Dear design office,

We sell desk goods and stationery gifts through shops in several countries, and we would like a small wooden stapler: a proper working tool, with wood where the hand presses and wood where it stands on the desk. We expect to sell 20,000 a year.

It takes standard No. 10 staples (9.4 mm over the legs, legs 4.8 to 5 mm long, wire 0.5 mm along the strip) and must hold a full strip of 50, which is 25 mm long. It should staple 12 sheets of 80 g/m² paper, up to 20 mm in from the edge, and the paper must slip into an opening of at least 3 mm. An empty press should take no more than 10 N. Some people thump a stapler, so it must bear 150 N pressed straight down over the staple. We want it still to work after 20,000 staples.

Loading must need no tools. If something opens for loading, it should stay open by itself, and it must not come open when somebody picks the stapler up by its top.

At rest it has to fit our gift box insert, 95 mm long, 30 mm wide and 45 mm high. Please keep it under 60 g, because we post many of them singly. It will live indoors, in rooms that are dry in winter and damp in summer, and it must keep stapling squarely through both.

Our own workshop does joinery, finishing, printing, assembly and packing. Around us we have the usual suppliers for this trade: die casters, turners, moulders, press shops, laser cutters, spring makers, heat treaters, platers, powder coaters and fastener merchants.

Could you send us a design that we can take to sampling?

Kind regards,
Purchasing, desk and gift range

# The design

**Keeping the wood out of the alignment**

The staple's legs have to meet the anvil within a few tenths of a millimetre, all year. Cherry is close-grained enough to hold a 3 mm wall, so I choose it, but a 25 mm width moves about 25 × 0.0025 × 4 = 0.25 mm when its moisture changes by 4 %. If the hinge and anvil were set separately in wood, that would eat the whole allowance. So the wood is only a foot and a handle. One steel plate carries both the hinge ears and the anvil, and everything that must line up is located from that plate and its pin.

**Layout along the pin**

A magazine fixed at one height would be simpler, but it leaves the legs unsupported across the paper gap. I let the magazine turn on the pin, so that it clamps the paper first and the blade drives afterwards.

For loading I weigh a drawer pulled out at the rear against a top that lifts. The pin crosses the channel 2.3 mm above its floor, so a drawer would need two stub pins in place of one through pin. The lifting top wins, and the strip drops in from above.

The length follows from the strip. Ahead of the pin I need 7 mm for the plate's ears, 2.1 mm for the pusher to draw back, 20.8 mm of pusher and 25.1 mm for the strip: 55 mm to the nose. With the plate's tail behind and wood in front, the base is 82 mm long. The staple lands 7.5 mm inside its front edge, so a press cannot tip it.

Three pairs of ears nest on the pin: plate inside, magazine around it, arm outermost. The arm, 15.2 mm wide, then fills a groove in the cap, and the cap hides the pin's ends. The cap is 23 mm wide and the base 25 mm. A base as thick as the 15.2 mm cap would look balanced, but would raise the stapler from 40.7 to 46.9 mm and miss the box. The base is 9 mm.

The plate, magazine and arm are 0.8 mm steel and weigh about 26 g together. In 1.2 mm sheet they would add 13 g and take the total past 60 g.

**Clamp, drive, return**

A jaw spring under the magazine lifts it against two tabs on the plate's ears. This is the weak spring: 0.43 N/mm compressed 2.9 mm gives 1.3 N at rest. The jaw therefore shuts before the blade moves.

The blade is 9.2 × 0.4 mm and travels 6.2 mm. The exit slit is 0.65 mm, enough for one 0.5 mm wire while the second staple still stands on the floor. The stroke ends when wings beside the blade land on the magazine's cheeks, with the blade 0.2 mm short of the magazine's underside, so an empty stroke cannot mark the anvil.

Something must lift the blade again, hold the staples down and strip them off it. A cover lies in the magazine, 0.2 mm over the tallest crowns at the front, with two tongues resting on the nose. A coil spring could push between arm and cover, but the feed spring already occupies the middle. A forked leaf of 0.5 mm spring-temper stainless passes on both sides of it. The stroke adds 6 mm at its tips. At full width, and bent 8 mm further there than it sits, the leaf would go from 6 N at rest to 6 × 14 / 8 = 10.5 N, which alone is more than an empty press may take. So it is a third narrower ahead of the two fingers at its rear, and bent 21° further than it sits, about 12 mm at its tips: 6 N at rest becomes 6 × 18 / 12 = 9 N. Thinner strip would soften it too, but the fingers need the thickness to hold the top open. The 6 N is an estimate of what returns a dry blade with a full strip, and needs testing.

**Feeding and loading**

A compression spring behind the pusher would push well enough, but would still push while somebody loads. I use an extension spring from the pusher's tail to the driver. When the top swings up, its anchor passes behind the pusher and draws it back, which frees 27.1 mm for the 25 mm strip. It pulls with about 2.3 N on a full strip (0.3 + 0.069 × 28.5) and 0.7 N on the last staple.

The top opens 86.5°, until the cap's rear lands on the plate. Two fingers of the leaf drop behind steps on the ears and hold it there. Shut, two latches on the driver catch under bumps on the magazine.

**What 150 N does**

The press goes from the cap through the arm's web into the blade. Three windows, the outer two for the cover's tongues, leave 3.8 × 0.4 mm of blade: 150 / 1.52 = 99 MPa. As a 13.6 mm column of that section it buckles at π² × 200,000 × 0.0203 / 13.6² = 216 N. The bend at its top sees 150 × 0.87 / 0.245 = 530 MPa, which would fold soft stainless, so the driver is grade 420, hardened. The wings press on the cheeks with about 35 MPa. Under the anvil the plate widens to 14 mm and bears on the cherry with about 1.6 MPa.

**Making it**

At 20,000 a year, progressive dies suit the plate, magazine and arm in DC01 steel, tumbled and nickel plated. They also hold the bent faces that guide the magazine to ±0.09 mm. The anvil is case hardened for its 20,000 staples. The driver is formed soft and then hardened. The leaf is formed from hard strip, with bend radii of 3 mm. The cover is stamped in 304 stainless. The pusher is moulded in acetal, which slides dry on steel. The pin is headed from stainless wire with a hollow tip, to be rolled over in place.

The wood is routed from planed blanks in two set-ups and oiled, except on the glue faces. The cap's groove has 3.2 mm corner radii, so it runs on to 58.5 mm to clear the arm's square end at 56 mm. Its walls are 3.75 mm, and 3.0 mm beside the pin's heads.

Screws (2 × 6 mm) and 2 mm rivets are bought; the two coil springs are wound to order.

**Putting it together**

The driver and leaf are riveted under the arm, and the cover's rails are pinched until its trunnions find the arm's slots. The pusher goes into the magazine from above, where the ears step out, and slides forward into its slots. The plate is screwed to the base and the jaw spring dropped in. The magazine slides under the stop tabs and is loaded, the feed spring is hooked to the pusher, and the arm is lowered over. The pin goes through all six ears and is rolled over. With the top open, the spring is hooked to the driver. After a test firing the cap is bonded on, since it covers the rivets and the pin.

**Check against the brief**

- Box 95 × 30 × 45 mm: met, 82 × 25 × 40.7 mm.
- Under 60 g: met, about 50 g.
- No. 10 staples, strip of 50: met; the channel is 9.7 mm wide with 27.1 mm free. If friction in the slots is high the spring may not draw the pusher fully back, and a finger or the new strip must nudge it.
- 12 sheets: to be tested. They take about 1.2 mm of the leg; the curl in the anvil is unproven.
- Reach 20 mm: met, 25.5 mm to the guides.
- Opening 3 mm: met, 4.5 mm at the nose and 3.9 mm at the back of the throat.
- Empty press 10 N: to be tested. The leaf takes 6 × 18 / 12 = 9 N at the end of the stroke, and a test must show that friction stays within the last 1 N. Less than 6 N at rest would risk a blade that sticks down.
- 150 N: met. The blade buckles only at 216 N; its bend sees 530 of the 1,300 MPa or so that hardened 420 bears, the cheeks 35 of DC01's 140 at least, and the cherry 1.6 of about 5.
- 20,000 staples: to be tested, the leaf above all. At full width it would see about 850 MPa; narrowed and bent further, it sees about 850 × 1.5 × 9 / 10.5 = 1,090 MPa. A fatigue sum at that stress must settle the strip's temper before release.
- Stays open: to be tested. The fingers' hold is only a little more than the feed spring's pull if friction is low. The hold without friction has to be worked out first, and the fingers made stiffer if it falls short.
- Stays shut when lifted: met on estimate; the latches need about 3 N and the parts below weigh about 0.3 N.
- No tools for loading: met.
- Square in dry and damp rooms: missed, though not through the wood, which locates nothing. The guides' play lets the nose stray 0.26 mm, and the staple has 0.15 mm more in its channel. At that worst, with the guiding faces at their nominal places, each leg still lands 0.1 mm inside its groove's rim. But a guide 0.09 mm out moves the nose 0.09 × 49 / 23.5 = 0.19 mm more, so a leg can miss, and four tight faces take 0.18 mm from the 0.1 mm of play on each side and bind the magazine. Wider play alone is no cure: 0.18 mm of it, with loose faces, lets the nose stray (0.18 + 0.18) × 49 / 23.5 = 0.75 mm, and the play of the magazine's tail between the ears adds (0.1 + 0.09) × 25.5 / 23.5 = 0.21 mm. Before release these faces must be sized to ±0.05 mm on both parts, and the guides' play and the grooves' length worked out anew to suit; longer grooves may curl the legs less tightly. The model doesn't have this yet: it shows the guides and grooves at their present sizes.

The last staple is the other weak spot: friction takes part of an already small push, so nothing may rest on the crowns.

design.py (build123d, millimetres) builds the pieces and their assembly, and ends with product, the parts list, where each made piece names the folder of its shop programs. Its other words: bodies: what moves as one, the first standing still; joins: how the copies of a body hold; joints: a tree, each at 0 in the pose drawn; after: joints that move first; holds_by: the pair that keeps a setting, or hand, or load; flexible: thin and springy; stops: copies that meet at the end of a range; followers: pushed along until they touch; springs: their two ends; order: each copy with the way it comes from, and how far; show: about six seconds of the product at work; set: formed after fitting; comes_out: pulls right out; prop: only held or worked on; limbs: a latch, tab or flap that bends as part of its piece; yearly: how many are made in a year; spec: the ratings, loads, sizes and flows of such a product; tolerances: datums, sizes and fits that matter, by piece.

FILE: design.py
"""Mini stapler for No. 10 staples: a stamped steel mechanism between a cherry base and cap.

The pieces that turn are built about the hinge pin, with y toward the nose.
An outline is a list of corners (u, v, radius).
"""
from math import asin, cos, degrees, radians, sin, tan

from build123d import *


def turned(y, z, angle):
    """A point swung up about the pin."""
    a = radians(angle)
    return y * cos(a) - z * sin(a), y * sin(a) + z * cos(a)


# No. 10 staple
STAPLE_W, STAPLE_LEG, WIRE_W, WIRE_T, STAPLES = 9.4, 4.8, 0.5, 0.3, 50
LEG_BAND = 0.2  # No. 10 legs are up to 5 long

# Stock and bends
SHEET, SHEET_R = 0.8, 0.4  # base plate, magazine, arm
STRIP, STRIP_R = 0.4, 0.6  # driver
LEAF_T, LEAF_R, COVER_R = 0.5, 3, 0.8  # cover leaf in spring temper, and the bends of the stainless cover
BEND = SHEET + SHEET_R

# Hinge; angles at rest
PIN_Y, PIN_H = 20, 7  # from the rear and the top of the wood base
PIN_D, PIN_HOLE, PIN_PLAY = 2.5, 2.6, 0.05
PIN_HEAD_D, PIN_HEAD_H, PIN_RIM, PIN_FILLET = 3.6, 0.45, 0.2, 0.15
PIN_BORE, BORE_DEPTH, ROLL_L, ROLL_H, PIN_LEAD = 1.7, 0.4, 1.35, 0.45, 0.2  # its hollow end, which is rolled over
ARM_TILT = 12.5
MAG_TILT, STROKE, OPEN = 1.5, 6.5, 86.5
LIFT = ARM_TILT - MAG_TILT
END_TILT = LIFT - STROKE  # of the arm over the magazine at the end of the stroke

# Wood
BASE_L, BASE_W, BASE_H, BASE_EDGE = 82, 25, 9, 0.5
CAP_W, CAP_REAR, CAP_FRONT, CAP_LOW, CAP_TOP, CAP_EDGE = 23, -3.5, 62, -3.5, 11.7, 0.6
FRONT_BOW, FRONT_R = 1.8, 1.5
GROOVE_W = 15.5
GROOVE_END, GROOVE_R = 58.5, 3.2
SCALLOP_R, SCALLOP_DEPTH, SCALLOP_TOP = 5, 0.75, 2.5  # room for the pin's heads
SINK_D, SINK_DEPTH = 4, 1.3  # room for the rivets' heads
PILOT_D, PILOT_DEPTH = 1.4, 5.5
POCKET_D, POCKET_DEPTH = 5.5, 5  # seat of the jaw spring
RECESS_L, RECESS_W, RECESS_DEPTH = 12.5, 4, 1.2  # under the anvil's pockets

# Fasteners
SCREW_HEAD_D, SCREW_HEAD_H = 4, 1.4
SCREW_YS, SCREW_D, SCREW_L, SCREW_HOLE = (-6.5, 17), 2, 6, 2.2
RIVET_D, RIVET_HOLE, RIVET_HEAD_D, RIVET_HEAD_H = 2, 2.1, 3.5, 1.2
DRIVER_RIVETS, LEAF_RIVETS = [(-3.1, 42), (3.1, 42)], [(0, 2), (0, 8)]
RIVETS = LEAF_RIVETS + DRIVER_RIVETS

# Arm
ARM_X, ARM_TOP, ARM_REAR, ARM_EAR_R = 6.8, 7.4, -2.6, 3.9
ARM_FRONT, ARM_LOWS = 56, (0.5, 3)  # its walls taper, which leaves the latches room to spring
WEB = ARM_TOP - SHEET
WING_YS = 48.5, 52.5  # where the driver's wings land on the magazine's cheeks and end the stroke
ARM_WALL = [(ARM_REAR, ARM_TOP - BEND, 0), (ARM_REAR, 3.6, 1), (-ARM_EAR_R, 2, 3.8), (-ARM_EAR_R, -ARM_EAR_R, 3.8),
            (1.8, -ARM_EAR_R, 3.8), (15, ARM_LOWS[0], 3), (32, ARM_LOWS[0], 3), (ARM_FRONT, ARM_LOWS[1], 2), (ARM_FRONT, ARM_TOP - BEND, 0)]

# Magazine
MAG_HALF, MAG_EAR_X = 3.1, 5.7  # half its height; inner face of the ears
CHANNEL_X, NOSE, SLIT = 4.85, 55, 0.65  # channel 9.7 for No. 10 staples
STEP_Y, STEP_ANGLE, WALL_REAR = 7, 15, 11.5  # the ears step out round the base plate's
LIP_X, LIP_Y, LIP_TOP, LIP_ROOT = 2.3, 3.8, -0.5, 5  # upturned rear lip
SLOT_Z, SLOT_W = 1.3, 1.4
TAB_X, SEAT, NOSE_TOP = 1.5, 4.8, 8  # nose tabs, and the height at which the cover's tongues lie on them
BOSS_Y, BOSS_D, BOSS_H = 26, 2.4, 0.8  # centres the jaw spring
BUMP_AT, BUMP_D, BUMP_H = (50.4, 7.55), 1, 0.45  # one on each cheek, for the latches
FLOOR, FLOOR_X, WALL_LOW, WALL_X = SHEET - MAG_HALF, CHANNEL_X - SHEET_R, BEND - MAG_HALF, CHANNEL_X + SHEET
MAG_PATH = [(MAG_EAR_X + SHEET / 2, -MAG_HALF), (MAG_EAR_X + SHEET / 2, STEP_Y),
            (CHANNEL_X + SHEET / 2, STEP_Y + (MAG_EAR_X - CHANNEL_X) / tan(radians(STEP_ANGLE))),
            (CHANNEL_X + SHEET / 2, NOSE + SHEET / 2), (FLOOR_X - SHEET, NOSE + SHEET / 2)]
MAG_EAR = [(3.6, WALL_LOW, 1), (1.8, -MAG_HALF, 3), (-MAG_HALF, -MAG_HALF, 3), (-MAG_HALF, MAG_HALF, 3)]
MAG_CHEEK = [(43.5, MAG_HALF, 2), *[(*turned(y, WEB - STRIP, END_TILT), 0.8) for y in WING_YS], (53.6, NOSE_TOP, 0.8)]
NOSE_TAB = [(FLOOR_X, NOSE_TOP, 0), (4, NOSE_TOP, 0.4), (3.7, SEAT, 0.3), (TAB_X, SEAT, 0.4),
            (TAB_X, -MAG_HALF, 0.4), (FLOOR_X, -MAG_HALF, 0.4), (FLOOR_X, WALL_LOW, 0)]
CROWN = FLOOR + 0.1 + STAPLE_LEG  # the legs stand on the start of the floor's bends

# Base plate, from the foot of the pin
PLATE_X, EAR_R, EAR_FRONT, TAIL, FLANGE_REAR = 4.6, 3.4, 7, -11.8, -9.5
CAM_Y, CAM_Z, NOTCH_Y = -4.1, PIN_H - 1.15, -3  # each ear swells to a step, behind which a detent finger holds the top open
STOP_REAR, STOP_X = 3.8, 6.6  # tabs over the magazine's ears
LEAD_X, LEAD_L = 0.5, 1  # their rear corners are cut off, and steer the closing arm past them
STOP_Z = PIN_H + MAG_HALF + EAR_FRONT * tan(radians(MAG_TILT))
FLANGE_FRONT, PLATE_FRONT, ANVIL_X = 21, 59.5, 7
# The magazine runs between two guides, and the tail of its floor between the ears: once plated, the nose strays 0.26
SIDE_PLAY, SIDE_BAND, GUIDE_REAR, GUIDE_FRONT, GUIDE_H = 0.1, 0.09, 22.5, 29, 7.2
GUIDE_X, MAG_TAIL_X = WALL_X + SIDE_PLAY, PLATE_X - SIDE_PLAY
MAG_TAIL = [(4, WALL_REAR, 0), (4, 9.5, 1), (MAG_TAIL_X, 8, 1), (MAG_TAIL_X, LIP_ROOT, 0.5), (LIP_X, LIP_ROOT, 0.4)]
DIP = degrees(asin((PIN_H - SHEET - MAG_HALF) / (NOSE - SLIT)))  # of the magazine when its floor lies on the anvil
JAW_SHUT, ANVIL_Y = MAG_TILT + DIP, turned(NOSE - WIRE_W / 2, -MAG_HALF, -DIP)[0]
CLINCH_X, CLINCH_R, CLINCH_L, CLINCH_W, CLINCH_H = 3.3, 2.2, 4, 2.9, 1.1  # the anvil's two curling grooves
RIB_X, RIB_L = 2.6, 1.6  # kept clear of the bends
RIB_YS, RIB_W, RIB_DEPTH = [4.5 + 2.6 * k for k in range(5)], 0.3, 0.2
PLATE_TAIL = [(0, TAIL, 0), (2.8, TAIL, 3), (PLATE_X - SHEET_R, FLANGE_REAR, 0)]
PLATE_RELIEF = [(3.7, FLANGE_FRONT, 0.45), (3.7, GUIDE_REAR, 0.45)]
PLATE_NOSE = [(GUIDE_X - SHEET_R, 38, 10), (ANVIL_X, 46, 10), (ANVIL_X, PLATE_FRONT, 4)]
PLATE_GUIDE = [(GUIDE_REAR, BEND, 0), (GUIDE_REAR, GUIDE_H, 1.5), (GUIDE_FRONT, GUIDE_H, 1.5), (GUIDE_FRONT, BEND, 0)]
SWING = radians(ARM_TILT + OPEN)  # the rear flanges slope so that the open cap lies flat on them
LANDING = [(y, PIN_H + (CAP_REAR - y * cos(SWING)) / sin(SWING)) for y in (FLANGE_REAR, NOTCH_Y)]
PLATE_EAR = [(FLANGE_REAR, BEND, 0), (*LANDING[0], 0.4), (*LANDING[1], 1.5), (NOTCH_Y, CAM_Z, 0.4), (CAM_Y, CAM_Z, 0.4),
             (CAM_Y, PIN_H + EAR_R, 4), (1.6, PIN_H + EAR_R, 2), (STOP_REAR, 8, 0.6)]
PLATE_FLANGE = [(EAR_FRONT, 2.9, 1), (FLANGE_FRONT, 2.3, 0.6), (FLANGE_FRONT, BEND, 0)]

# Driver; at the end of the stroke its blade stands upright in the magazine
ROOT_X, DRIVER_REAR, BLADE_X, BLADE_Y, BLADE_TIP, TIP_R = 6.2, 38, 4.6, NOSE - 0.3, -2.9, 0.2
BLADE_SET = 1  # degrees bent less than it sits, so that the blade hugs the nose tabs and meets only the first staple
WINDOW_XS, WINDOW_UP, WINDOW_SIZE = (-2.7, 0, 2.7), 5.2, (1.8, 7.4, 0.2)  # for the cover's tongues and foot, from the tip
CLAW_Y, CLAW_Z, CLAW_X, CLAW_TOE, CLAW_GAP, CLAW_REAR = 51.7, 3.4, 0.6, 1.6, 0.7, 46.3  # lanced hook for the feed spring
LATCH_YS, LATCH_X = (49.8, 51.8), 6.4  # two latches reach down outside the cheeks, and their knees spring under the bumps
ROOT_Z, TIP = WEB - STRIP / 2, turned(BLADE_Y, BLADE_TIP, -END_TILT)
WING_X = LATCH_X - STRIP / 2 - STRIP_R
DRIVER_PATH = [(DRIVER_REAR, ROOT_Z), (TIP[0] + (ROOT_Z - TIP[1]) * tan(radians(END_TILT)), ROOT_Z), TIP]
DRIVER_ROOT = [(ROOT_X, DRIVER_REAR, 0), (ROOT_X, 46, 1), (WING_X, 48, 1)]
DRIVER_WING = [(WING_X, 53.5, 0.3), (BLADE_X, 53.5, 0.3)]
LATCH_PATH = [(CHANNEL_X, ROOT_Z), (LATCH_X, ROOT_Z), (LATCH_X, -2.5), (5.82, -3.75), (6.6, -5.4)]  # flanks of 25 degrees
CLAW_PATH = [(CLAW_Y + CLAW_TOE, ROOT_Z), (CLAW_Y, ROOT_Z), (CLAW_Y, CLAW_Z), (CLAW_Y + CLAW_TOE, CLAW_Z)]
CLAW_CUT = [(CLAW_X, CLAW_Y + CLAW_TOE, 0.3), (CLAW_X + CLAW_GAP, CLAW_Y + CLAW_TOE, 0.3), (CLAW_X + CLAW_GAP, CLAW_REAR, 0.3)]

# Cover, as it lies in the magazine: two rails just over the tallest crowns, a foot that reaches to the blade, and two raised tongues.
# Its heels rest on the magazine's walls, and their trunnions run in slots of the arm that lie round the pin
HEADROOM, FOOT_X, FOOT_END, FOOT_ROOT, BRIDGE_Y = 0.2, 0.9, 54.3, 47.8, 45.6
RAIL_XS, TONGUE_XS, RISER_YS, TONGUE_END = (2.6, 4.6), (2, 3.4), (49.3, 51.3), 56.2
HEEL_YS, HEEL_X, TRUNNION_W, TRUNNION_X = (8, 11), ARM_X - 0.1, 1.2, 7.4
TRUNNION_PLAY = 0.35  # the trunnions lie aslant in their slots, and their corners take up 0.2 of this
TRUNNION = sum(HEEL_YS) / 2, MAG_HALF + SHEET / 2
TRUNNION_SLOT = [turned(*TRUNNION, -angle) for angle in (LIFT + 0.5, END_TILT - 1)]
COVER_SLOPE = degrees(asin((CROWN + LEG_BAND + HEADROOM - MAG_HALF) / (FOOT_END - HEEL_YS[1])))
COVER_PATH = [*[(y, TRUNNION[1] + (y - HEEL_YS[1]) * tan(radians(COVER_SLOPE))) for y in (HEEL_YS[0], RISER_YS[0])],
              (RISER_YS[1], SEAT + SHEET / 2), (TONGUE_END, SEAT + SHEET / 2)]
COVER_TONGUE = [(FOOT_X, FOOT_ROOT, 0.5), (TONGUE_XS[0], FOOT_ROOT, 0.5), (TONGUE_XS[0], TONGUE_END, 0.5), (TONGUE_XS[1], TONGUE_END, 0.5)]
COVER_RAIL = [(TONGUE_XS[1], 48.4, 1), (RAIL_XS[1], 46, 1), (RAIL_XS[1], HEEL_YS[1], 0.5), (HEEL_X, HEEL_YS[1], 0.4),
              *[(x, TRUNNION[0] + side * TRUNNION_W / 2, 0.2) for side in (1, -1) for x in (HEEL_X, TRUNNION_X)[::side]],
              (HEEL_X, HEEL_YS[0], 0.4), (RAIL_XS[0], HEEL_YS[0], 0.5), (RAIL_XS[0], BRIDGE_Y, 1.5)]  # its taper finds the channel

# Cover leaf, in the arm: a fork that presses on the cover's tongues with 6 N and lifts the blade, and two detent fingers at the rear
LEAF_REAR, LEAF_ROOT, CREST, TOE_Y = -1.5, 11.5, (24, 4.4), 52.4
PRELOADS, FLEX = (6, 15), 8.5  # degrees that root and crest are bent further than they sit, and that the stroke adds
NECK_X, FINGER_X, SLIT_END, FORK_X, TOE_X = 3.9, 4.6, 10, 2.45, 3.2
LEAF_Z, TOE_Z = WEB - LEAF_T / 2, SEAT + SHEET + LEAF_T / 2 - 0.03
LEAF_PATH = [(LEAF_REAR, LEAF_Z), (LEAF_ROOT, LEAF_Z), CREST, turned(TOE_Y, TOE_Z, -LIFT), turned(TOE_Y + 1.1, TOE_Z + 0.25, -LIFT)]
LEAF_NECK = [(NECK_X, LEAF_REAR, 1), (NECK_X, SLIT_END, 0.3)]
FINGER_PATH = [(SLIT_END, LEAF_Z), (9, LEAF_Z), (0.1, 5.7), (-1.17, 3.5)]
LEAF_END = LEAF_PATH[-1][0]
# Ahead of the fingers it narrows, which keeps an empty press light
LEAF_FORK = [(ROOT_X, LEAF_ROOT, 1), (4.1, 14, 3), (4.7, 30, 0), (TOE_X, 49, 0), (TOE_X, LEAF_END, 0.3), (FORK_X, LEAF_END, 0.3), (FORK_X, 30, 0), (1.2, 21, 1.1)]

# Pusher, from the foot of its face. Its lugs lie near the hook, so that the spring's lift does not jam it;
# they enter the slots where the magazine's ears step out, and the base plate's ears then stop them under the straight walls
PUSHER_X, PUSHER_H, PUSHER_WALL = 4.7, 4, 1
PUSHER_L, PUSHER_R, DRAFT, PUSHER_TAIL = 20.8, 0.3, 1, 1.7
HORN_X, HORN_H = 2.5, 0.9  # two horns carry its face up to the crowns, and the feed spring passes between them
PUSHER_END, BEVEL = NOSE - STRIP, 0.15  # it holds the last staple over the slit, and the blade just passes it
LUG_L, LUG_X, LUG_H, POST_W, HOOK_L, TOE_H = 3.2, 5.4, 0.8, 1.6, 1.6, 2
LUG_BEVEL, LUG_TAPER = 0.3, 0.25  # they clear the slot's round front corner and its rear end
POST_Y = -PUSHER_L - PUSHER_TAIL
# The hook's post leans back over the magazine's lip, and a rib leads the spring's pull into the floor
POST = [(-20.2, 0, 0), (-15, 0, 0), (-15, PUSHER_WALL, 0), (-19.6, 1.7, 1), (POST_Y + POST_W, PUSHER_H, 0),
        (POST_Y, PUSHER_H, 0), (POST_Y, 3, 0)]
STAPLE_FRONT, STRIP_FRONT, STRIP_L = NOSE - 0.03, NOSE - WIRE_W - 0.1, (STAPLES - 1) * WIRE_W
PUSHER_Y = STRIP_FRONT - STRIP_L
LUG_Y = PUSHER_Y - PUSHER_L
FEED_BACK, FEED_ON = LUG_Y - EAR_FRONT - 0.1, PUSHER_END - PUSHER_Y
SLOT_YS = STEP_Y + 0.9, LUG_Y + LUG_L + FEED_ON + 0.02

# Springs
FEED_D, FEED_WIRE = 4.5, 0.35
FEED_FREE, FEED_COILS = 17, 30  # close wound, with 0.3 N of initial tension
FEED_LOW, FEED_HIGH, LOOP = 1.55, 4.3, 0.5  # heights of its loops, which keep it off the crowns, and how far they reach past their hooks
JAW_D, JAW_WIRE, JAW_FREE, JAW_COILS = 5, 0.4, 12.5, 6

# Places
PIN_AT = (0, PIN_Y, BASE_H + PIN_H)
ON_PLATE, ON_MAG, ON_ARM = Location((0, PIN_Y, BASE_H)), Location(PIN_AT, (MAG_TILT, 0, 0)), Location(PIN_AT, (ARM_TILT, 0, 0))


def at(place, *point):
    return (place * Pos(*point)).position


FEED_ENDS = at(ON_MAG, 0, LUG_Y - PUSHER_TAIL - LOOP, FEED_LOW), at(ON_ARM, 0, CLAW_Y + STRIP / 2 + LOOP, FEED_HIGH)
JAW_TOP = at(ON_MAG, 0, BOSS_Y, -MAG_HALF)
JAW_FOOT = Vector(0, JAW_TOP.Y, BASE_H - POCKET_DEPTH)
FEED_L, JAW_L = (FEED_ENDS[1] - FEED_ENDS[0]).length, (JAW_TOP - JAW_FOOT).length


def outline(corners):
    """A polygon with rounded corners."""
    with BuildSketch() as shape:
        Polygon(*[c[:2] for c in corners], align=None)
        for u, v, radius in corners:
            if radius:
                fillet(shape.vertices().sort_by_distance((u, v, 0))[0], radius)
    return shape.sketch


def both_sides(half):
    """The corners of a symmetric outline, from those right of its middle."""
    half = [c for c in half if c[0]]
    return half + [(-u, v, r) for u, v, r in reversed(half)]


def bent(path, thickness=SHEET, radius=SHEET_R):
    """The section of a strip that is bent along a centre line."""
    with BuildSketch() as section:
        with BuildLine():
            FilletPolyline(*path, radius=radius + thickness / 2)
        trace(line_width=thickness)
    return section.sketch


def channel(inner_x, web_z, edge_z):
    """The section of a U in sheet: its inner half width, the middle of its web and the height of its edges."""
    x = inner_x + SHEET / 2
    return bent([(-x, edge_z), (-x, web_z), (x, web_z), (x, edge_z)])


def wood_plan(width, rear, front, edge):
    """The plan of base and cap: a square rear with broken corners, and a bowed front."""
    x, y = width / 2, front - FRONT_BOW
    with BuildSketch() as plan:
        with BuildLine():
            Polyline((-x, y), (-x, rear), (x, rear), (x, y))
            ThreePointArc((x, y), (0, front), (-x, y))
        make_face()
        fillet(plan.vertices().group_by(Axis.Y)[-1], FRONT_R)
        chamfer(plan.vertices().group_by(Axis.Y)[0], edge)
    return plan.sketch


def make_wood_base():
    with BuildPart() as base:
        with BuildSketch():
            add(wood_plan(BASE_W, 0, BASE_L, BASE_EDGE))  # its front is bowed like the cap's
        extrude(amount=BASE_H)
        chamfer(base.faces().filter_by(Plane.XY).edges(), BASE_EDGE)
        with Locations(*[(0, PIN_Y + y, BASE_H) for y in SCREW_YS]):
            Hole(PILOT_D / 2, PILOT_DEPTH)
        with Locations((0, JAW_FOOT.Y, BASE_H)):
            Hole(POCKET_D / 2, POCKET_DEPTH)
        with BuildSketch(Plane.XY.offset(BASE_H)), Locations((0, PIN_Y + ANVIL_Y)):
            SlotOverall(RECESS_L, RECESS_W)
        extrude(amount=-RECESS_DEPTH, mode=Mode.SUBTRACT)
    return base.part


def make_wood_cap():
    with BuildPart() as cap:
        with BuildSketch(Plane.XY.offset(CAP_LOW)):
            add(wood_plan(CAP_W, CAP_REAR, CAP_FRONT, CAP_EDGE))
        extrude(amount=CAP_TOP - CAP_LOW)
        with BuildSketch(Plane.XY.offset(CAP_LOW)):
            add(outline(both_sides([(GROOVE_W / 2, CAP_REAR, 0), (GROOVE_W / 2, GROOVE_END, GROOVE_R)])))
        extrude(amount=ARM_TOP - CAP_LOW, mode=Mode.SUBTRACT)
        by_height = cap.edges().group_by(Axis.Z)
        chamfer(by_height[0] + by_height[-1], CAP_EDGE)
        with BuildSketch(Plane.XY.offset(CAP_LOW)):
            SlotOverall(GROOVE_W + 2 * SCALLOP_DEPTH, 2 * SCALLOP_R)
        extrude(amount=SCALLOP_TOP - CAP_LOW, mode=Mode.SUBTRACT)
        with BuildSketch(Plane.XY.offset(ARM_TOP)), Locations(*RIVETS):
            Circle(SINK_D / 2)
        extrude(amount=SINK_DEPTH, mode=Mode.SUBTRACT)
    return cap.part


def curling_groove():
    """Below z = 0: walls that slope at 45 degrees, and a floor that is one arc from end to end."""
    with BuildPart() as groove:
        with BuildSketch():
            SlotOverall(CLINCH_L, CLINCH_W)
        extrude(amount=-CLINCH_H - 0.1, taper=45)
        with Locations((0, 0, CLINCH_R - CLINCH_H)):
            Cylinder(CLINCH_R, CLINCH_L, rotation=(90, 0, 0), mode=Mode.INTERSECT)
    return groove.part

def make_base_plate():
    groove = curling_groove()
    with BuildPart() as plate:
        # Ear with its low flange, and the tab that stops the magazine's rise
        with BuildSketch(Plane.YZ.offset(PLATE_X)):
            add(outline(PLATE_EAR + [(STOP_REAR, STOP_Z - SHEET_R, 0), (EAR_FRONT, STOP_Z - SHEET_R, 0)] + PLATE_FLANGE))
            with Locations((0, PIN_H)):
                Circle(PIN_HOLE / 2, mode=Mode.SUBTRACT)
        extrude(amount=SHEET, dir=(1, 0, 0))
        with BuildSketch(Plane.XZ.offset(-EAR_FRONT)):
            add(bent([(PLATE_X + SHEET / 2, PIN_H), (PLATE_X + SHEET / 2, STOP_Z + SHEET / 2), (STOP_X, STOP_Z + SHEET / 2)]))
        extrude(amount=EAR_FRONT - STOP_REAR)
        with BuildSketch(Plane.XY.offset(STOP_Z)):
            Polygon((STOP_X - LEAD_X, STOP_REAR), (STOP_X, STOP_REAR), (STOP_X, STOP_REAR + LEAD_L), align=None)
        extrude(amount=SHEET, mode=Mode.SUBTRACT)
        with BuildSketch(Plane.YZ.offset(GUIDE_X)):
            add(outline(PLATE_GUIDE))
        extrude(amount=SHEET, dir=(1, 0, 0))
        mirror(about=Plane.YZ)
        for x, rear, front in ((PLATE_X, FLANGE_REAR, FLANGE_FRONT), (GUIDE_X, GUIDE_REAR, GUIDE_FRONT)):
            with BuildSketch(Plane.XZ.offset(-front)):
                add(channel(x, SHEET / 2, BEND + 0.1))
            extrude(amount=front - rear)
        with BuildSketch():
            add(outline(both_sides(PLATE_TAIL + [(PLATE_X - SHEET_R, FLANGE_FRONT, 0)] + PLATE_RELIEF
                                   + [(GUIDE_X - SHEET_R, GUIDE_REAR, 0)] + PLATE_NOSE)))
        extrude(amount=SHEET)
        with BuildSketch():
            with Locations(*[(0, y) for y in SCREW_YS]):
                Circle(SCREW_HOLE / 2)
            with Locations((0, JAW_FOOT.Y - PIN_Y)):
                Circle(POCKET_D / 2)
        extrude(amount=SHEET, mode=Mode.SUBTRACT)
        # Anvil: two grooves pressed through the sheet, whose arcs roll the legs inward and up again
        for z, mode in ((0, Mode.ADD), (SHEET, Mode.SUBTRACT)):
            with Locations((-CLINCH_X, ANVIL_Y, z), (CLINCH_X, ANVIL_Y, z)):
                add(groove, mode=mode)
        with BuildSketch(Plane.XY.offset(SHEET)), Locations(*[(x, y) for x in (-RIB_X, RIB_X) for y in RIB_YS]):
            Rectangle(RIB_L, RIB_W)
        extrude(amount=-RIB_DEPTH, mode=Mode.SUBTRACT)
    return plate.part


def make_magazine():
    with BuildPart() as magazine:
        # Wall: stepped out at the ear and turned in at the nose, then cut to its outline
        with BuildSketch(Plane.XY.offset(-MAG_HALF)):
            add(bent(MAG_PATH))
        extrude(amount=MAG_HALF + CAP_TOP)
        with BuildSketch(Plane.YZ.offset(FLOOR_X)):
            add(outline(MAG_EAR + MAG_CHEEK + [(NOSE + SHEET, NOSE_TOP, 0), (NOSE + SHEET, WALL_LOW, 0)]))
            Circle(PIN_HOLE / 2, mode=Mode.SUBTRACT)
            with Locations((sum(SLOT_YS) / 2, SLOT_Z)):
                RectangleRounded(SLOT_YS[1] - SLOT_YS[0], SLOT_W, 0.4, mode=Mode.SUBTRACT)
        extrude(amount=MAG_EAR_X, dir=(1, 0, 0), mode=Mode.INTERSECT)
        with BuildSketch(Plane.XZ.offset(-NOSE)):
            add(outline(NOSE_TAB))
        extrude(amount=SHEET, dir=(0, 1, 0))
        for x, mode in ((WALL_X, Mode.ADD), (CHANNEL_X, Mode.SUBTRACT)):
            with Locations(Plane.YZ.offset(x + BUMP_H / 2)), Locations(BUMP_AT):
                Cone(BUMP_D / 2 + BUMP_H, BUMP_D / 2, BUMP_H, mode=mode)
        mirror(about=Plane.YZ)
        # Floor: it ends short of the nose tabs, which leaves the exit slit
        with BuildSketch(Plane.XZ.offset(-WALL_REAR)):
            add(channel(CHANNEL_X, FLOOR - SHEET / 2, WALL_LOW + 0.1))
        extrude(amount=NOSE - SLIT - WALL_REAR, dir=(0, 1, 0))
        with BuildSketch(Plane.XY.offset(-MAG_HALF)):
            add(outline(both_sides(MAG_TAIL + [(LIP_X, LIP_Y + SHEET_R, 0)])))
        extrude(amount=SHEET, dir=(0, 0, 1))
        with BuildSketch(Plane.YZ):
            add(bent([(LIP_ROOT, FLOOR - SHEET / 2), (LIP_Y - SHEET / 2, FLOOR - SHEET / 2), (LIP_Y - SHEET / 2, LIP_TOP)]))
        extrude(amount=LIP_X, both=True)
        for z, mode in ((-MAG_HALF, Mode.ADD), (FLOOR, Mode.SUBTRACT)):
            with Locations((0, BOSS_Y, z - BOSS_H / 2)):
                Cone(BOSS_D / 2, BOSS_D / 2 + BOSS_H, BOSS_H, mode=mode)
    return magazine.part


def make_arm():
    with BuildPart() as arm:
        with BuildSketch(Plane.YZ.offset(ARM_X)):
            add(outline(ARM_WALL))
            Circle(PIN_HOLE / 2, mode=Mode.SUBTRACT)
            SlotArc(Edge.make_line(*TRUNNION_SLOT), TRUNNION_W + TRUNNION_PLAY, mode=Mode.SUBTRACT)
        extrude(amount=SHEET, dir=(1, 0, 0))
        mirror(about=Plane.YZ)
        with BuildSketch(Plane.XZ.offset(-ARM_FRONT)):
            add(channel(ARM_X, ARM_TOP - SHEET / 2, ARM_TOP - BEND - 0.1))
        extrude(amount=ARM_FRONT - ARM_REAR)
        with Locations(*[(x, y, ARM_TOP) for x, y in RIVETS]):
            Hole(RIVET_HOLE / 2, SHEET)
    return arm.part


def make_driver():
    with BuildPart() as driver:
        with BuildSketch(Plane.YZ):
            add(bent(DRIVER_PATH, STRIP, STRIP_R))
        extrude(amount=ROOT_X, both=True)
        with BuildSketch(Plane.XY.offset(WEB)):
            add(outline(both_sides(DRIVER_ROOT + DRIVER_WING + [(BLADE_X, ARM_FRONT, 0)])))
        extrude(amount=WEB - TIP[1] + 1, dir=(0, 0, -1), mode=Mode.INTERSECT)
        # Blade: its round corners find the channel, and the sills of its windows end the return
        fillet(driver.faces().sort_by(Axis.Z)[0].edges().sort_by(SortBy.LENGTH)[:2], TIP_R)
        with BuildSketch(Location((0, *TIP), (90 - END_TILT, 0, 0))), Locations(*[(x, WINDOW_UP) for x in WINDOW_XS]):
            RectangleRounded(*WINDOW_SIZE)
        extrude(amount=STRIP, both=True, mode=Mode.SUBTRACT)
        with BuildSketch(Plane.XY.offset(WEB)):
            add(outline(both_sides(CLAW_CUT[1:])))
            with Locations(*DRIVER_RIVETS):
                Circle(RIVET_HOLE / 2)
        extrude(amount=STRIP, both=True, mode=Mode.SUBTRACT)
        with BuildSketch(Plane.YZ):
            add(bent(CLAW_PATH, STRIP, STRIP_R))
        extrude(amount=CLAW_X, both=True)
        with BuildSketch(Plane.XZ.offset(-LATCH_YS[0])):
            add(bent(LATCH_PATH, STRIP, STRIP_R))
            mirror(about=Plane.YZ)
        extrude(amount=LATCH_YS[1] - LATCH_YS[0], dir=(0, 1, 0))
    return driver.part


def make_cover():
    with BuildPart() as cover:
        with BuildSketch(Plane.YZ):
            add(bent(COVER_PATH, SHEET, COVER_R))
        extrude(amount=TRUNNION_X, both=True)
        with BuildSketch():
            add(outline(both_sides([(FOOT_X, RISER_YS[0] - COVER_R, 0)] + COVER_TONGUE + COVER_RAIL)))
        extrude(amount=CAP_TOP, mode=Mode.INTERSECT)
        with BuildSketch(Location((0, *COVER_PATH[0]), (COVER_SLOPE, 0, 0))), Locations((0, FOOT_END - HEEL_YS[0])):
            Rectangle(2 * FOOT_X, FOOT_END - FOOT_ROOT, align=(Align.CENTER, Align.MAX))
        extrude(amount=SHEET / 2, both=True)
    return cover.part


def make_cover_leaf():
    with BuildPart() as leaf:
        with BuildSketch(Plane.YZ):
            add(bent(LEAF_PATH, LEAF_T, LEAF_R))
        extrude(amount=ROOT_X, both=True)
        with BuildSketch():
            add(outline(both_sides(LEAF_NECK + [(ROOT_X, SLIT_END, 0)] + LEAF_FORK)))
        extrude(amount=CAP_TOP, both=True, mode=Mode.INTERSECT)
        with BuildSketch(Plane.YZ.offset(FINGER_X)):
            add(bent(FINGER_PATH, LEAF_T, LEAF_R))
        mirror(extrude(amount=ROOT_X - FINGER_X, dir=(1, 0, 0)), about=Plane.YZ)
        with Locations(*[(x, y, WEB) for x, y in LEAF_RIVETS]):
            Hole(RIVET_HOLE / 2, LEAF_T)
    return leaf.part


def make_pusher():
    top = Plane.XY.offset(PUSHER_H)
    with BuildPart() as pusher:
        with BuildSketch(top):
            Rectangle(2 * PUSHER_X, PUSHER_L, align=(Align.CENTER, Align.MAX))
        extrude(amount=-PUSHER_H, taper=DRAFT)
        chamfer(pusher.edges().group_by(Axis.Z)[0].filter_by(Axis.Y), PUSHER_R)
        with BuildSketch(top), Locations((0, -PUSHER_WALL)):
            Rectangle(2 * (PUSHER_X - PUSHER_WALL), PUSHER_L, align=(Align.CENTER, Align.MAX))
        extrude(amount=PUSHER_WALL - PUSHER_H, taper=DRAFT, mode=Mode.SUBTRACT)
        fillet(pusher.edges(Select.LAST).filter_by(lambda e: e.center().Z < PUSHER_H - 0.1 and e.center().Y > 1 - PUSHER_L), PUSHER_R)
        with Locations(*[(side * (PUSHER_X + HORN_X) / 2, 0, PUSHER_H) for side in (-1, 1)]):
            Box(PUSHER_X - HORN_X, PUSHER_WALL, HORN_H, align=(Align.CENTER, Align.MAX, Align.MIN))
        chamfer(pusher.edges().group_by(Axis.Z)[-1].group_by(Axis.Y)[-1], BEVEL)
        with BuildSketch(Plane.YZ.offset(PUSHER_X)) as lug, Locations((-PUSHER_L, PUSHER_H)):
            Rectangle(LUG_L, LUG_H, align=(Align.MIN, Align.MAX))
            chamfer(lug.vertices().group_by(Axis.Y)[-1].sort_by(Axis.X)[-1], LUG_BEVEL)
        extrude(amount=LUG_X - PUSHER_X, both=True)
        with BuildSketch(top), Locations((LUG_X, -PUSHER_L)):
            Polygon((-LUG_TAPER, 0), (0, 0), (0, LUG_L / 2), align=None)
        extrude(amount=-LUG_H, mode=Mode.SUBTRACT)
        mirror(about=Plane.YZ)
        # Hook on its tail; the toe keeps the feed spring on when the open top pulls up and back
        with BuildSketch(Plane.YZ):
            add(outline(POST))
            with Locations((POST_Y - HOOK_L, PUSHER_H + LUG_H)):
                Rectangle(HOOK_L + POST_W, LUG_H, align=(Align.MIN, Align.MAX))
                Rectangle(LUG_H, TOE_H, align=(Align.MIN, Align.MAX))
        extrude(amount=POST_W / 2, both=True)
    return pusher.part


def pin_profile(riveted):
    """Semi-tubular, along z between the arm's outer faces. Before it is rolled over, the hollow end is straight and has a lead."""
    half, shank, bore, head = ARM_X + SHEET + PIN_PLAY, PIN_D / 2, PIN_BORE / 2, PIN_HEAD_D / 2
    rim = [(shank, -half, 0), (head, -half, 0), (head, -half - ROLL_H, PIN_RIM), (bore, -half - ROLL_H, PIN_RIM)]
    straight = [(shank, 2 * PIN_LEAD - half - ROLL_L, 0), (shank - PIN_LEAD, -half - ROLL_L, 0), (bore, -half - ROLL_L, 0)]
    return [(0, half + PIN_HEAD_H, 0), (head, half + PIN_HEAD_H, PIN_RIM), (head, half, 0), (shank, half, PIN_FILLET),
            *(rim if riveted else straight), (bore, BORE_DEPTH - half, 0), (0, 2 * BORE_DEPTH - half, 0)]


def make_hinge_pin(riveted=True):
    with BuildPart() as pin:
        with BuildSketch(Plane.XZ):
            add(outline(pin_profile(riveted)))
        revolve(axis=Axis.Z)
    return pin.part


def coil(outer, wire, length):
    with BuildPart() as spring:
        with BuildSketch():
            Circle(outer / 2)
            Circle(outer / 2 - wire, mode=Mode.SUBTRACT)
        extrude(amount=length)
    return spring.part


def make_feed_spring():
    return coil(FEED_D, FEED_WIRE, FEED_L)


def make_jaw_spring():
    return coil(JAW_D, JAW_WIRE, JAW_L)


def make_screw():
    r = SCREW_HEAD_D / 2
    with BuildPart() as screw:
        with BuildSketch(Plane.XZ):
            with BuildLine():
                Polyline((0, SCREW_HEAD_H), (0, -SCREW_L), (SCREW_D / 2, 1.5 - SCREW_L), (SCREW_D / 2, 0), (r - 0.3, 0))
                ThreePointArc((r - 0.3, 0), (r, 0.4), (r - 0.4, 0.9))
                TangentArc((0, SCREW_HEAD_H), (r - 0.4, 0.9), tangent=(1, 0))
            make_face()
        revolve(axis=Axis.Z)
        with BuildSketch(Plane.XY.offset(SCREW_HEAD_H)):
            Rectangle(2.2, 0.5)
            Rectangle(0.5, 2.2)
        extrude(amount=-0.9, mode=Mode.SUBTRACT)
    return screw.part


def make_rivet(grip=SHEET + STRIP):
    with BuildPart() as rivet:
        with BuildSketch(Plane.XZ):
            with BuildLine():
                Polyline((0, RIVET_HEAD_H), (0, -grip / 2), (RIVET_D / 2, -grip / 2), (RIVET_D / 2, 0), (RIVET_HEAD_D / 2, 0))
                TangentArc((0, RIVET_HEAD_H), (RIVET_HEAD_D / 2, 0), tangent=(1, 0))
            make_face()
        revolve(axis=Axis.Z)
        mirror(about=Plane.XY.offset(-grip / 2))
    return rivet.part


def make_leaf_rivet():
    return make_rivet(SHEET + LEAF_T)


def staples(length):
    """A run of No. 10 staples, from the top of the first crown rearward."""
    x = (STAPLE_W - WIRE_T) / 2
    with BuildPart() as run:
        with BuildSketch(Plane.XZ):
            add(bent([(-x, -STAPLE_LEG), (-x, -WIRE_T / 2), (x, -WIRE_T / 2), (x, -STAPLE_LEG)], WIRE_T, 0.1))
        extrude(amount=length)
        chamfer(run.faces().sort_by(Axis.Y)[-1].edges().filter_by(lambda e: e.center().Z > -STAPLE_LEG + 0.01), 0.1)
    return run.part


def make_staple():
    return staples(WIRE_W)


def make_staple_strip():
    return staples(STRIP_L)

if __name__ == "__main__":
    screw, rivet, leaf_rivet = make_screw(), make_rivet(), make_leaf_rivet()
    assembly = Compound(children=[
        Location() * make_wood_base(),  # Wood base-1
        ON_PLATE * make_base_plate(),  # Base plate-1
        *[ON_PLATE * Pos(0, y, SHEET) * screw for y in SCREW_YS],  # Screw
        Location(JAW_FOOT) * make_jaw_spring(),  # Jaw spring-1
        ON_MAG * make_magazine(),  # Magazine-1
        ON_MAG * Pos(0, PUSHER_Y, FLOOR) * make_pusher(),  # Pusher-1
        ON_MAG * Pos(0, STRIP_FRONT, CROWN) * make_staple_strip(),  # Staple strip-1
        ON_MAG * Pos(0, STAPLE_FRONT, CROWN) * make_staple(),  # Staple-1
        Location(Plane(FEED_ENDS[0], (1, 0, 0), FEED_ENDS[1] - FEED_ENDS[0])) * make_feed_spring(),  # Feed spring-1
        ON_ARM * make_arm(),  # Arm-1
        ON_ARM * make_driver(),  # Driver-1
        ON_ARM * make_cover_leaf(),  # Cover leaf-1
        ON_MAG * make_cover(),  # Cover-1
        *[ON_ARM * Pos(x, y, ARM_TOP) * rivet for x, y in DRIVER_RIVETS],  # Rivet
        *[ON_ARM * Pos(x, y, ARM_TOP) * leaf_rivet for x, y in LEAF_RIVETS],  # Leaf rivet
        Location(PIN_AT, (0, 90, 0)) * make_hinge_pin(),  # Hinge pin-1
        ON_ARM * make_wood_cap(),  # Wood cap-1
    ])

ACROSS = (1, 0, 0)
ALONG, UP, ARM_ALONG, ARM_UP = (Vector(0, *turned(*way, tilt)) for tilt in (MAG_TILT, ARM_TILT) for way in ((1, 0), (0, 1)))
DRIVEN, TAKEN_OUT = CROWN - BLADE_TIP, 70  # travel of the first staple, and of the strip when it is unloaded
OILED = "#db964c cherry"
SIDES = {"left": -1, "right": 1}
FINGER_BOXES, LATCH_BOXES = ({"left": [[-x1, y0, z0], [-x0, y1, z1]], "right": [[x0, y0, z0], [x1, y1, z1]]} for x0, x1, y0, y1, z0, z1 in (
    (FINGER_X - 0.3, ARM_X, ARM_REAR, FINGER_PATH[1][0], 0, CAP_TOP),
    (CHANNEL_X, CAP_W, LATCH_YS[0] - 1, LATCH_YS[1] + 1, -CAP_TOP, ROOT_Z - 1)))

product = {
    "name": "Mini stapler in cherry",
    "yearly": 20000,
    "pieces": {
        "Wood base": {"folder": "wood_base", "material": "cherry", "finish": OILED},
        "Wood cap": {"folder": "wood_cap", "material": "cherry", "finish": OILED},
        "Base plate": {"folder": "base_plate", "material": "steel DC01", "finish": "nickel"},
        "Magazine": {"folder": "magazine", "material": "steel DC01", "finish": "nickel"},
        "Arm": {"folder": "arm", "material": "steel DC01", "finish": "nickel"},
        "Driver": {"folder": "driver", "material": "stainless steel 420", "finish": "stainless steel"},
        "Cover leaf": {"folder": "cover_leaf", "material": "stainless spring steel 301", "finish": "stainless steel", "flexible": True},
        "Cover": {"folder": "cover", "material": "stainless steel 304", "finish": "stainless steel", "flexible": True},
        "Pusher": {"folder": "pusher", "material": "acetal (POM)", "finish": "#d9a21b plastic"},
        "Hinge pin": {"folder": "hinge_pin", "material": "stainless steel 304", "finish": "stainless steel", "set": True},
        "Feed spring": {"folder": "feed_spring", "material": "spring steel", "finish": "steel"},
        "Jaw spring": {"folder": "jaw_spring", "material": "spring steel", "finish": "steel"},
        "Screw": {"bought": "pan head wood screw 2 x 6, cross recess", "material": "steel", "finish": "zinc steel",
                  "threads": [{"male": True, "d": SCREW_D, "pitch": -0.9, "from": [0, 0, 0], "to": [0, 0, -SCREW_L]}]},
        "Rivet": {"bought": "RIVET 2x1.2"},
        "Leaf rivet": {"bought": "RIVET 2x1.3"},
        "Staple strip": {"bought": "strip of No. 10 staples", "material": "steel", "finish": "zinc steel", "prop": True},
        # the first of the strip, glued to it until the blade shears it off
        "Staple": {"bought": "No. 10 staple", "material": "steel", "finish": "zinc steel", "prop": True},
    },
    "bodies": {
        "base": ["Wood base-1", "Base plate-1", "Screw-1", "Screw-2"],
        "magazine": ["Magazine-1", "Jaw spring-1"],
        "top": ["Arm-1", "Driver-1", "Cover leaf-1", "Rivet-1", "Rivet-2", "Leaf rivet-1", "Leaf rivet-2",
                "Hinge pin-1", "Wood cap-1", "Feed spring-1"],
        "cover": ["Cover-1"],
        "pusher": ["Pusher-1"],
        "strip": ["Staple strip-1"],
        "staple": ["Staple-1"],
    },
    "joins": [["Wood cap-1", "Arm-1", "glue"], ["Hinge pin-1", "Arm-1", "stake"]],
    "joints": [
        {"name": "jaw", "type": "hinge", "on": "base", "moves": "magazine", "at": PIN_AT, "axis": ACROSS, "range": [-JAW_SHUT, 0]},
        # shut, the latches hold the top; open, the leaf's detent fingers do
        {"name": "top", "type": "hinge", "on": "magazine", "moves": "top", "at": PIN_AT, "axis": ACROSS, "range": [-STROKE, OPEN],
         "after": {"drive": DRIVEN}, "holds_by": ["Driver-1", "Magazine-1"]},
        {"name": "cover", "type": "hinge", "on": "top", "moves": "cover", "at": PIN_AT, "axis": ACROSS, "range": [0, STROKE]},
        {"name": "load", "type": "slide", "on": "magazine", "moves": "strip", "at": at(ON_MAG, 0, STRIP_FRONT, CROWN), "axis": UP,
         "range": [0, TAKEN_OUT], "comes_out": True, "after": {"top": OPEN}},
        # the feed spring draws the pusher back as the top opens, and forward as the staples are used up
        {"name": "feed", "type": "slide", "on": "magazine", "moves": "pusher", "at": at(ON_MAG, 0, PUSHER_Y, 0), "axis": ALONG,
         "range": [-FEED_BACK, FEED_ON], "after": {"load": TAKEN_OUT}},
        {"name": "drive", "type": "slide", "on": "strip", "moves": "staple", "at": at(ON_MAG, 0, NOSE, CROWN), "axis": -UP,
         "range": [0, DRIVEN], "comes_out": True},
    ],
    "limbs": [
        {"name": "leaf", "of": "Cover leaf-1", "box": [[-ARM_X, LEAF_ROOT, -CAP_TOP], [ARM_X, ARM_FRONT, CAP_TOP]],
         "at": at(ON_ARM, 0, *LEAF_PATH[1]), "axis": ACROSS, "range": [0, FLEX]},
        *[{"name": f"{name} finger", "of": "Cover leaf-1", "box": FINGER_BOXES[name],
           "at": at(ON_ARM, side * FINGER_X, *FINGER_PATH[1]), "axis": [-1, 0, 0], "range": [0, 4]} for name, side in SIDES.items()],
        *[{"name": f"{name} latch", "of": "Driver-1", "box": LATCH_BOXES[name],
           "at": at(ON_ARM, side * LATCH_X, LATCH_YS[0], ROOT_Z - 1), "axis": ARM_ALONG * -side, "range": [0, 3]} for name, side in SIDES.items()],
    ],
    "followers": [
        {"joint": "cover", "between": ["Cover-1", "Magazine-1"], "toward": -1},
        {"joint": "leaf", "between": ["leaf", "Cover-1"], "toward": -1},
        *[{"joint": f"{name} {limb}", "between": [f"{name} {limb}", cam], "toward": -1}
          for limb, cam in (("finger", "Base plate-1"), ("latch", "Magazine-1")) for name in SIDES],
    ],
    "stops": [
        {"joint": "jaw", "at": 0, "between": ["Magazine-1", "Base plate-1"]},
        {"joint": "jaw", "at": -JAW_SHUT, "between": ["Magazine-1", "Base plate-1"]},
        {"joint": "top", "at": -STROKE, "between": ["Driver-1", "Magazine-1"]},
        {"joint": "top", "at": OPEN, "between": ["Wood cap-1", "Base plate-1"]},
        {"joint": "cover", "at": 0, "between": ["Cover-1", "Driver-1"]},
        {"joint": "feed", "at": -FEED_BACK, "between": ["Pusher-1", "Base plate-1"]},
        {"joint": "feed", "at": FEED_ON, "between": ["Pusher-1", "Magazine-1"]},
    ],
    "springs": [{"copy": "Feed spring-1", "from": ["pusher", FEED_ENDS[0]], "to": ["top", FEED_ENDS[1]]},
                {"copy": "Jaw spring-1", "from": ["base", JAW_FOOT], "to": ["magazine", JAW_TOP]}],
    "order": [
        {"put": ["Wood base-1"]},
        {"put": ["Base plate-1"], "from": [0, 0, 1], "travel": 15},
        {"put": ["Screw-1", "Screw-2"], "from": [0, 0, 1], "travel": 20},
        {"put": ["Jaw spring-1"], "from": [0, 0, 1], "travel": 15},
        {"group": "magazine", "steps": [
            {"put": ["Magazine-1"]},
            {"put": ["Pusher-1"], "path": [ALONG * (STEP_Y + 1 - LUG_Y - LUG_L), UP * 15]}]},
        {"put": ["@magazine"], "path": [ALONG * (EAR_FRONT + MAG_HALF + 0.4), UP * 20]},
        {"put": ["Staple-1"], "from": UP, "travel": 15},
        {"put": ["Staple strip-1"], "from": UP, "travel": 15},
        {"put": ["Feed spring-1"], "from": UP, "travel": 15},  # it is hooked to the driver later, with the pinned top swung open
        {"group": "top", "steps": [
            {"put": ["Arm-1"]},
            {"put": ["Driver-1"], "from": -ARM_UP, "travel": 20},
            {"put": ["Rivet-1", "Rivet-2"], "from": ARM_UP, "travel": 10},
            {"put": ["Cover leaf-1"], "from": -ARM_UP, "travel": 20},
            {"put": ["Leaf rivet-1", "Leaf rivet-2"], "from": ARM_UP, "travel": 10},
            {"put": ["Cover-1"], "path": [ALONG * -3, UP * -15]}]},  # its rails are pinched together until the trunnions find their slots
        {"put": ["@top"], "from": UP, "travel": 25},
        {"put": ["Hinge pin-1"], "from": ACROSS, "travel": 25},
        {"put": ["Wood cap-1"], "from": ARM_UP, "travel": 20},
    ],
    "show": [
        {"move": {"top": OPEN, "feed": -FEED_BACK}, "seconds": 1.6},
        {"move": {"top": 0, "feed": 0}, "seconds": 1.6},
        {"move": {"jaw": -JAW_SHUT}, "seconds": 0.7},
        {"move": {"top": -0.7}, "seconds": 0.1},
        {"move": {"top": -1.7, "drive": 0.95}, "seconds": 0.3},
        {"move": {"jaw": 0, "top": -STROKE, "drive": DRIVEN}, "seconds": 0.8},
        {"move": {"top": 0}, "seconds": 0.9},
    ],
    "tolerances": {  # the bent faces that guide the magazine are sized in the dies
        "Base plate": {"features": [{"at": [side * x, y, PIN_H - MAG_HALF], "place": SIDE_BAND}
                                    for x, y in ((GUIDE_X, BOSS_Y), (PLATE_X, LIP_ROOT)) for side in SIDES.values()]},
        "Magazine": {"features": [{"at": [side * WALL_X, BOSS_Y, 0], "place": SIDE_BAND} for side in SIDES.values()]},
    },
    "spec": {"size": [BASE_L, BASE_W, 40], "grams": 50,
             "loads": [{"on": "Base plate-1", "newtons": 150, "way": [0, 0, -1], "at": at(ON_PLATE, 0, ANVIL_Y, SHEET)},
                       {"on": "Wood cap-1", "newtons": 150, "way": [0, 0, -1], "at": at(ON_ARM, 0, NOSE, CAP_TOP)}]},
}
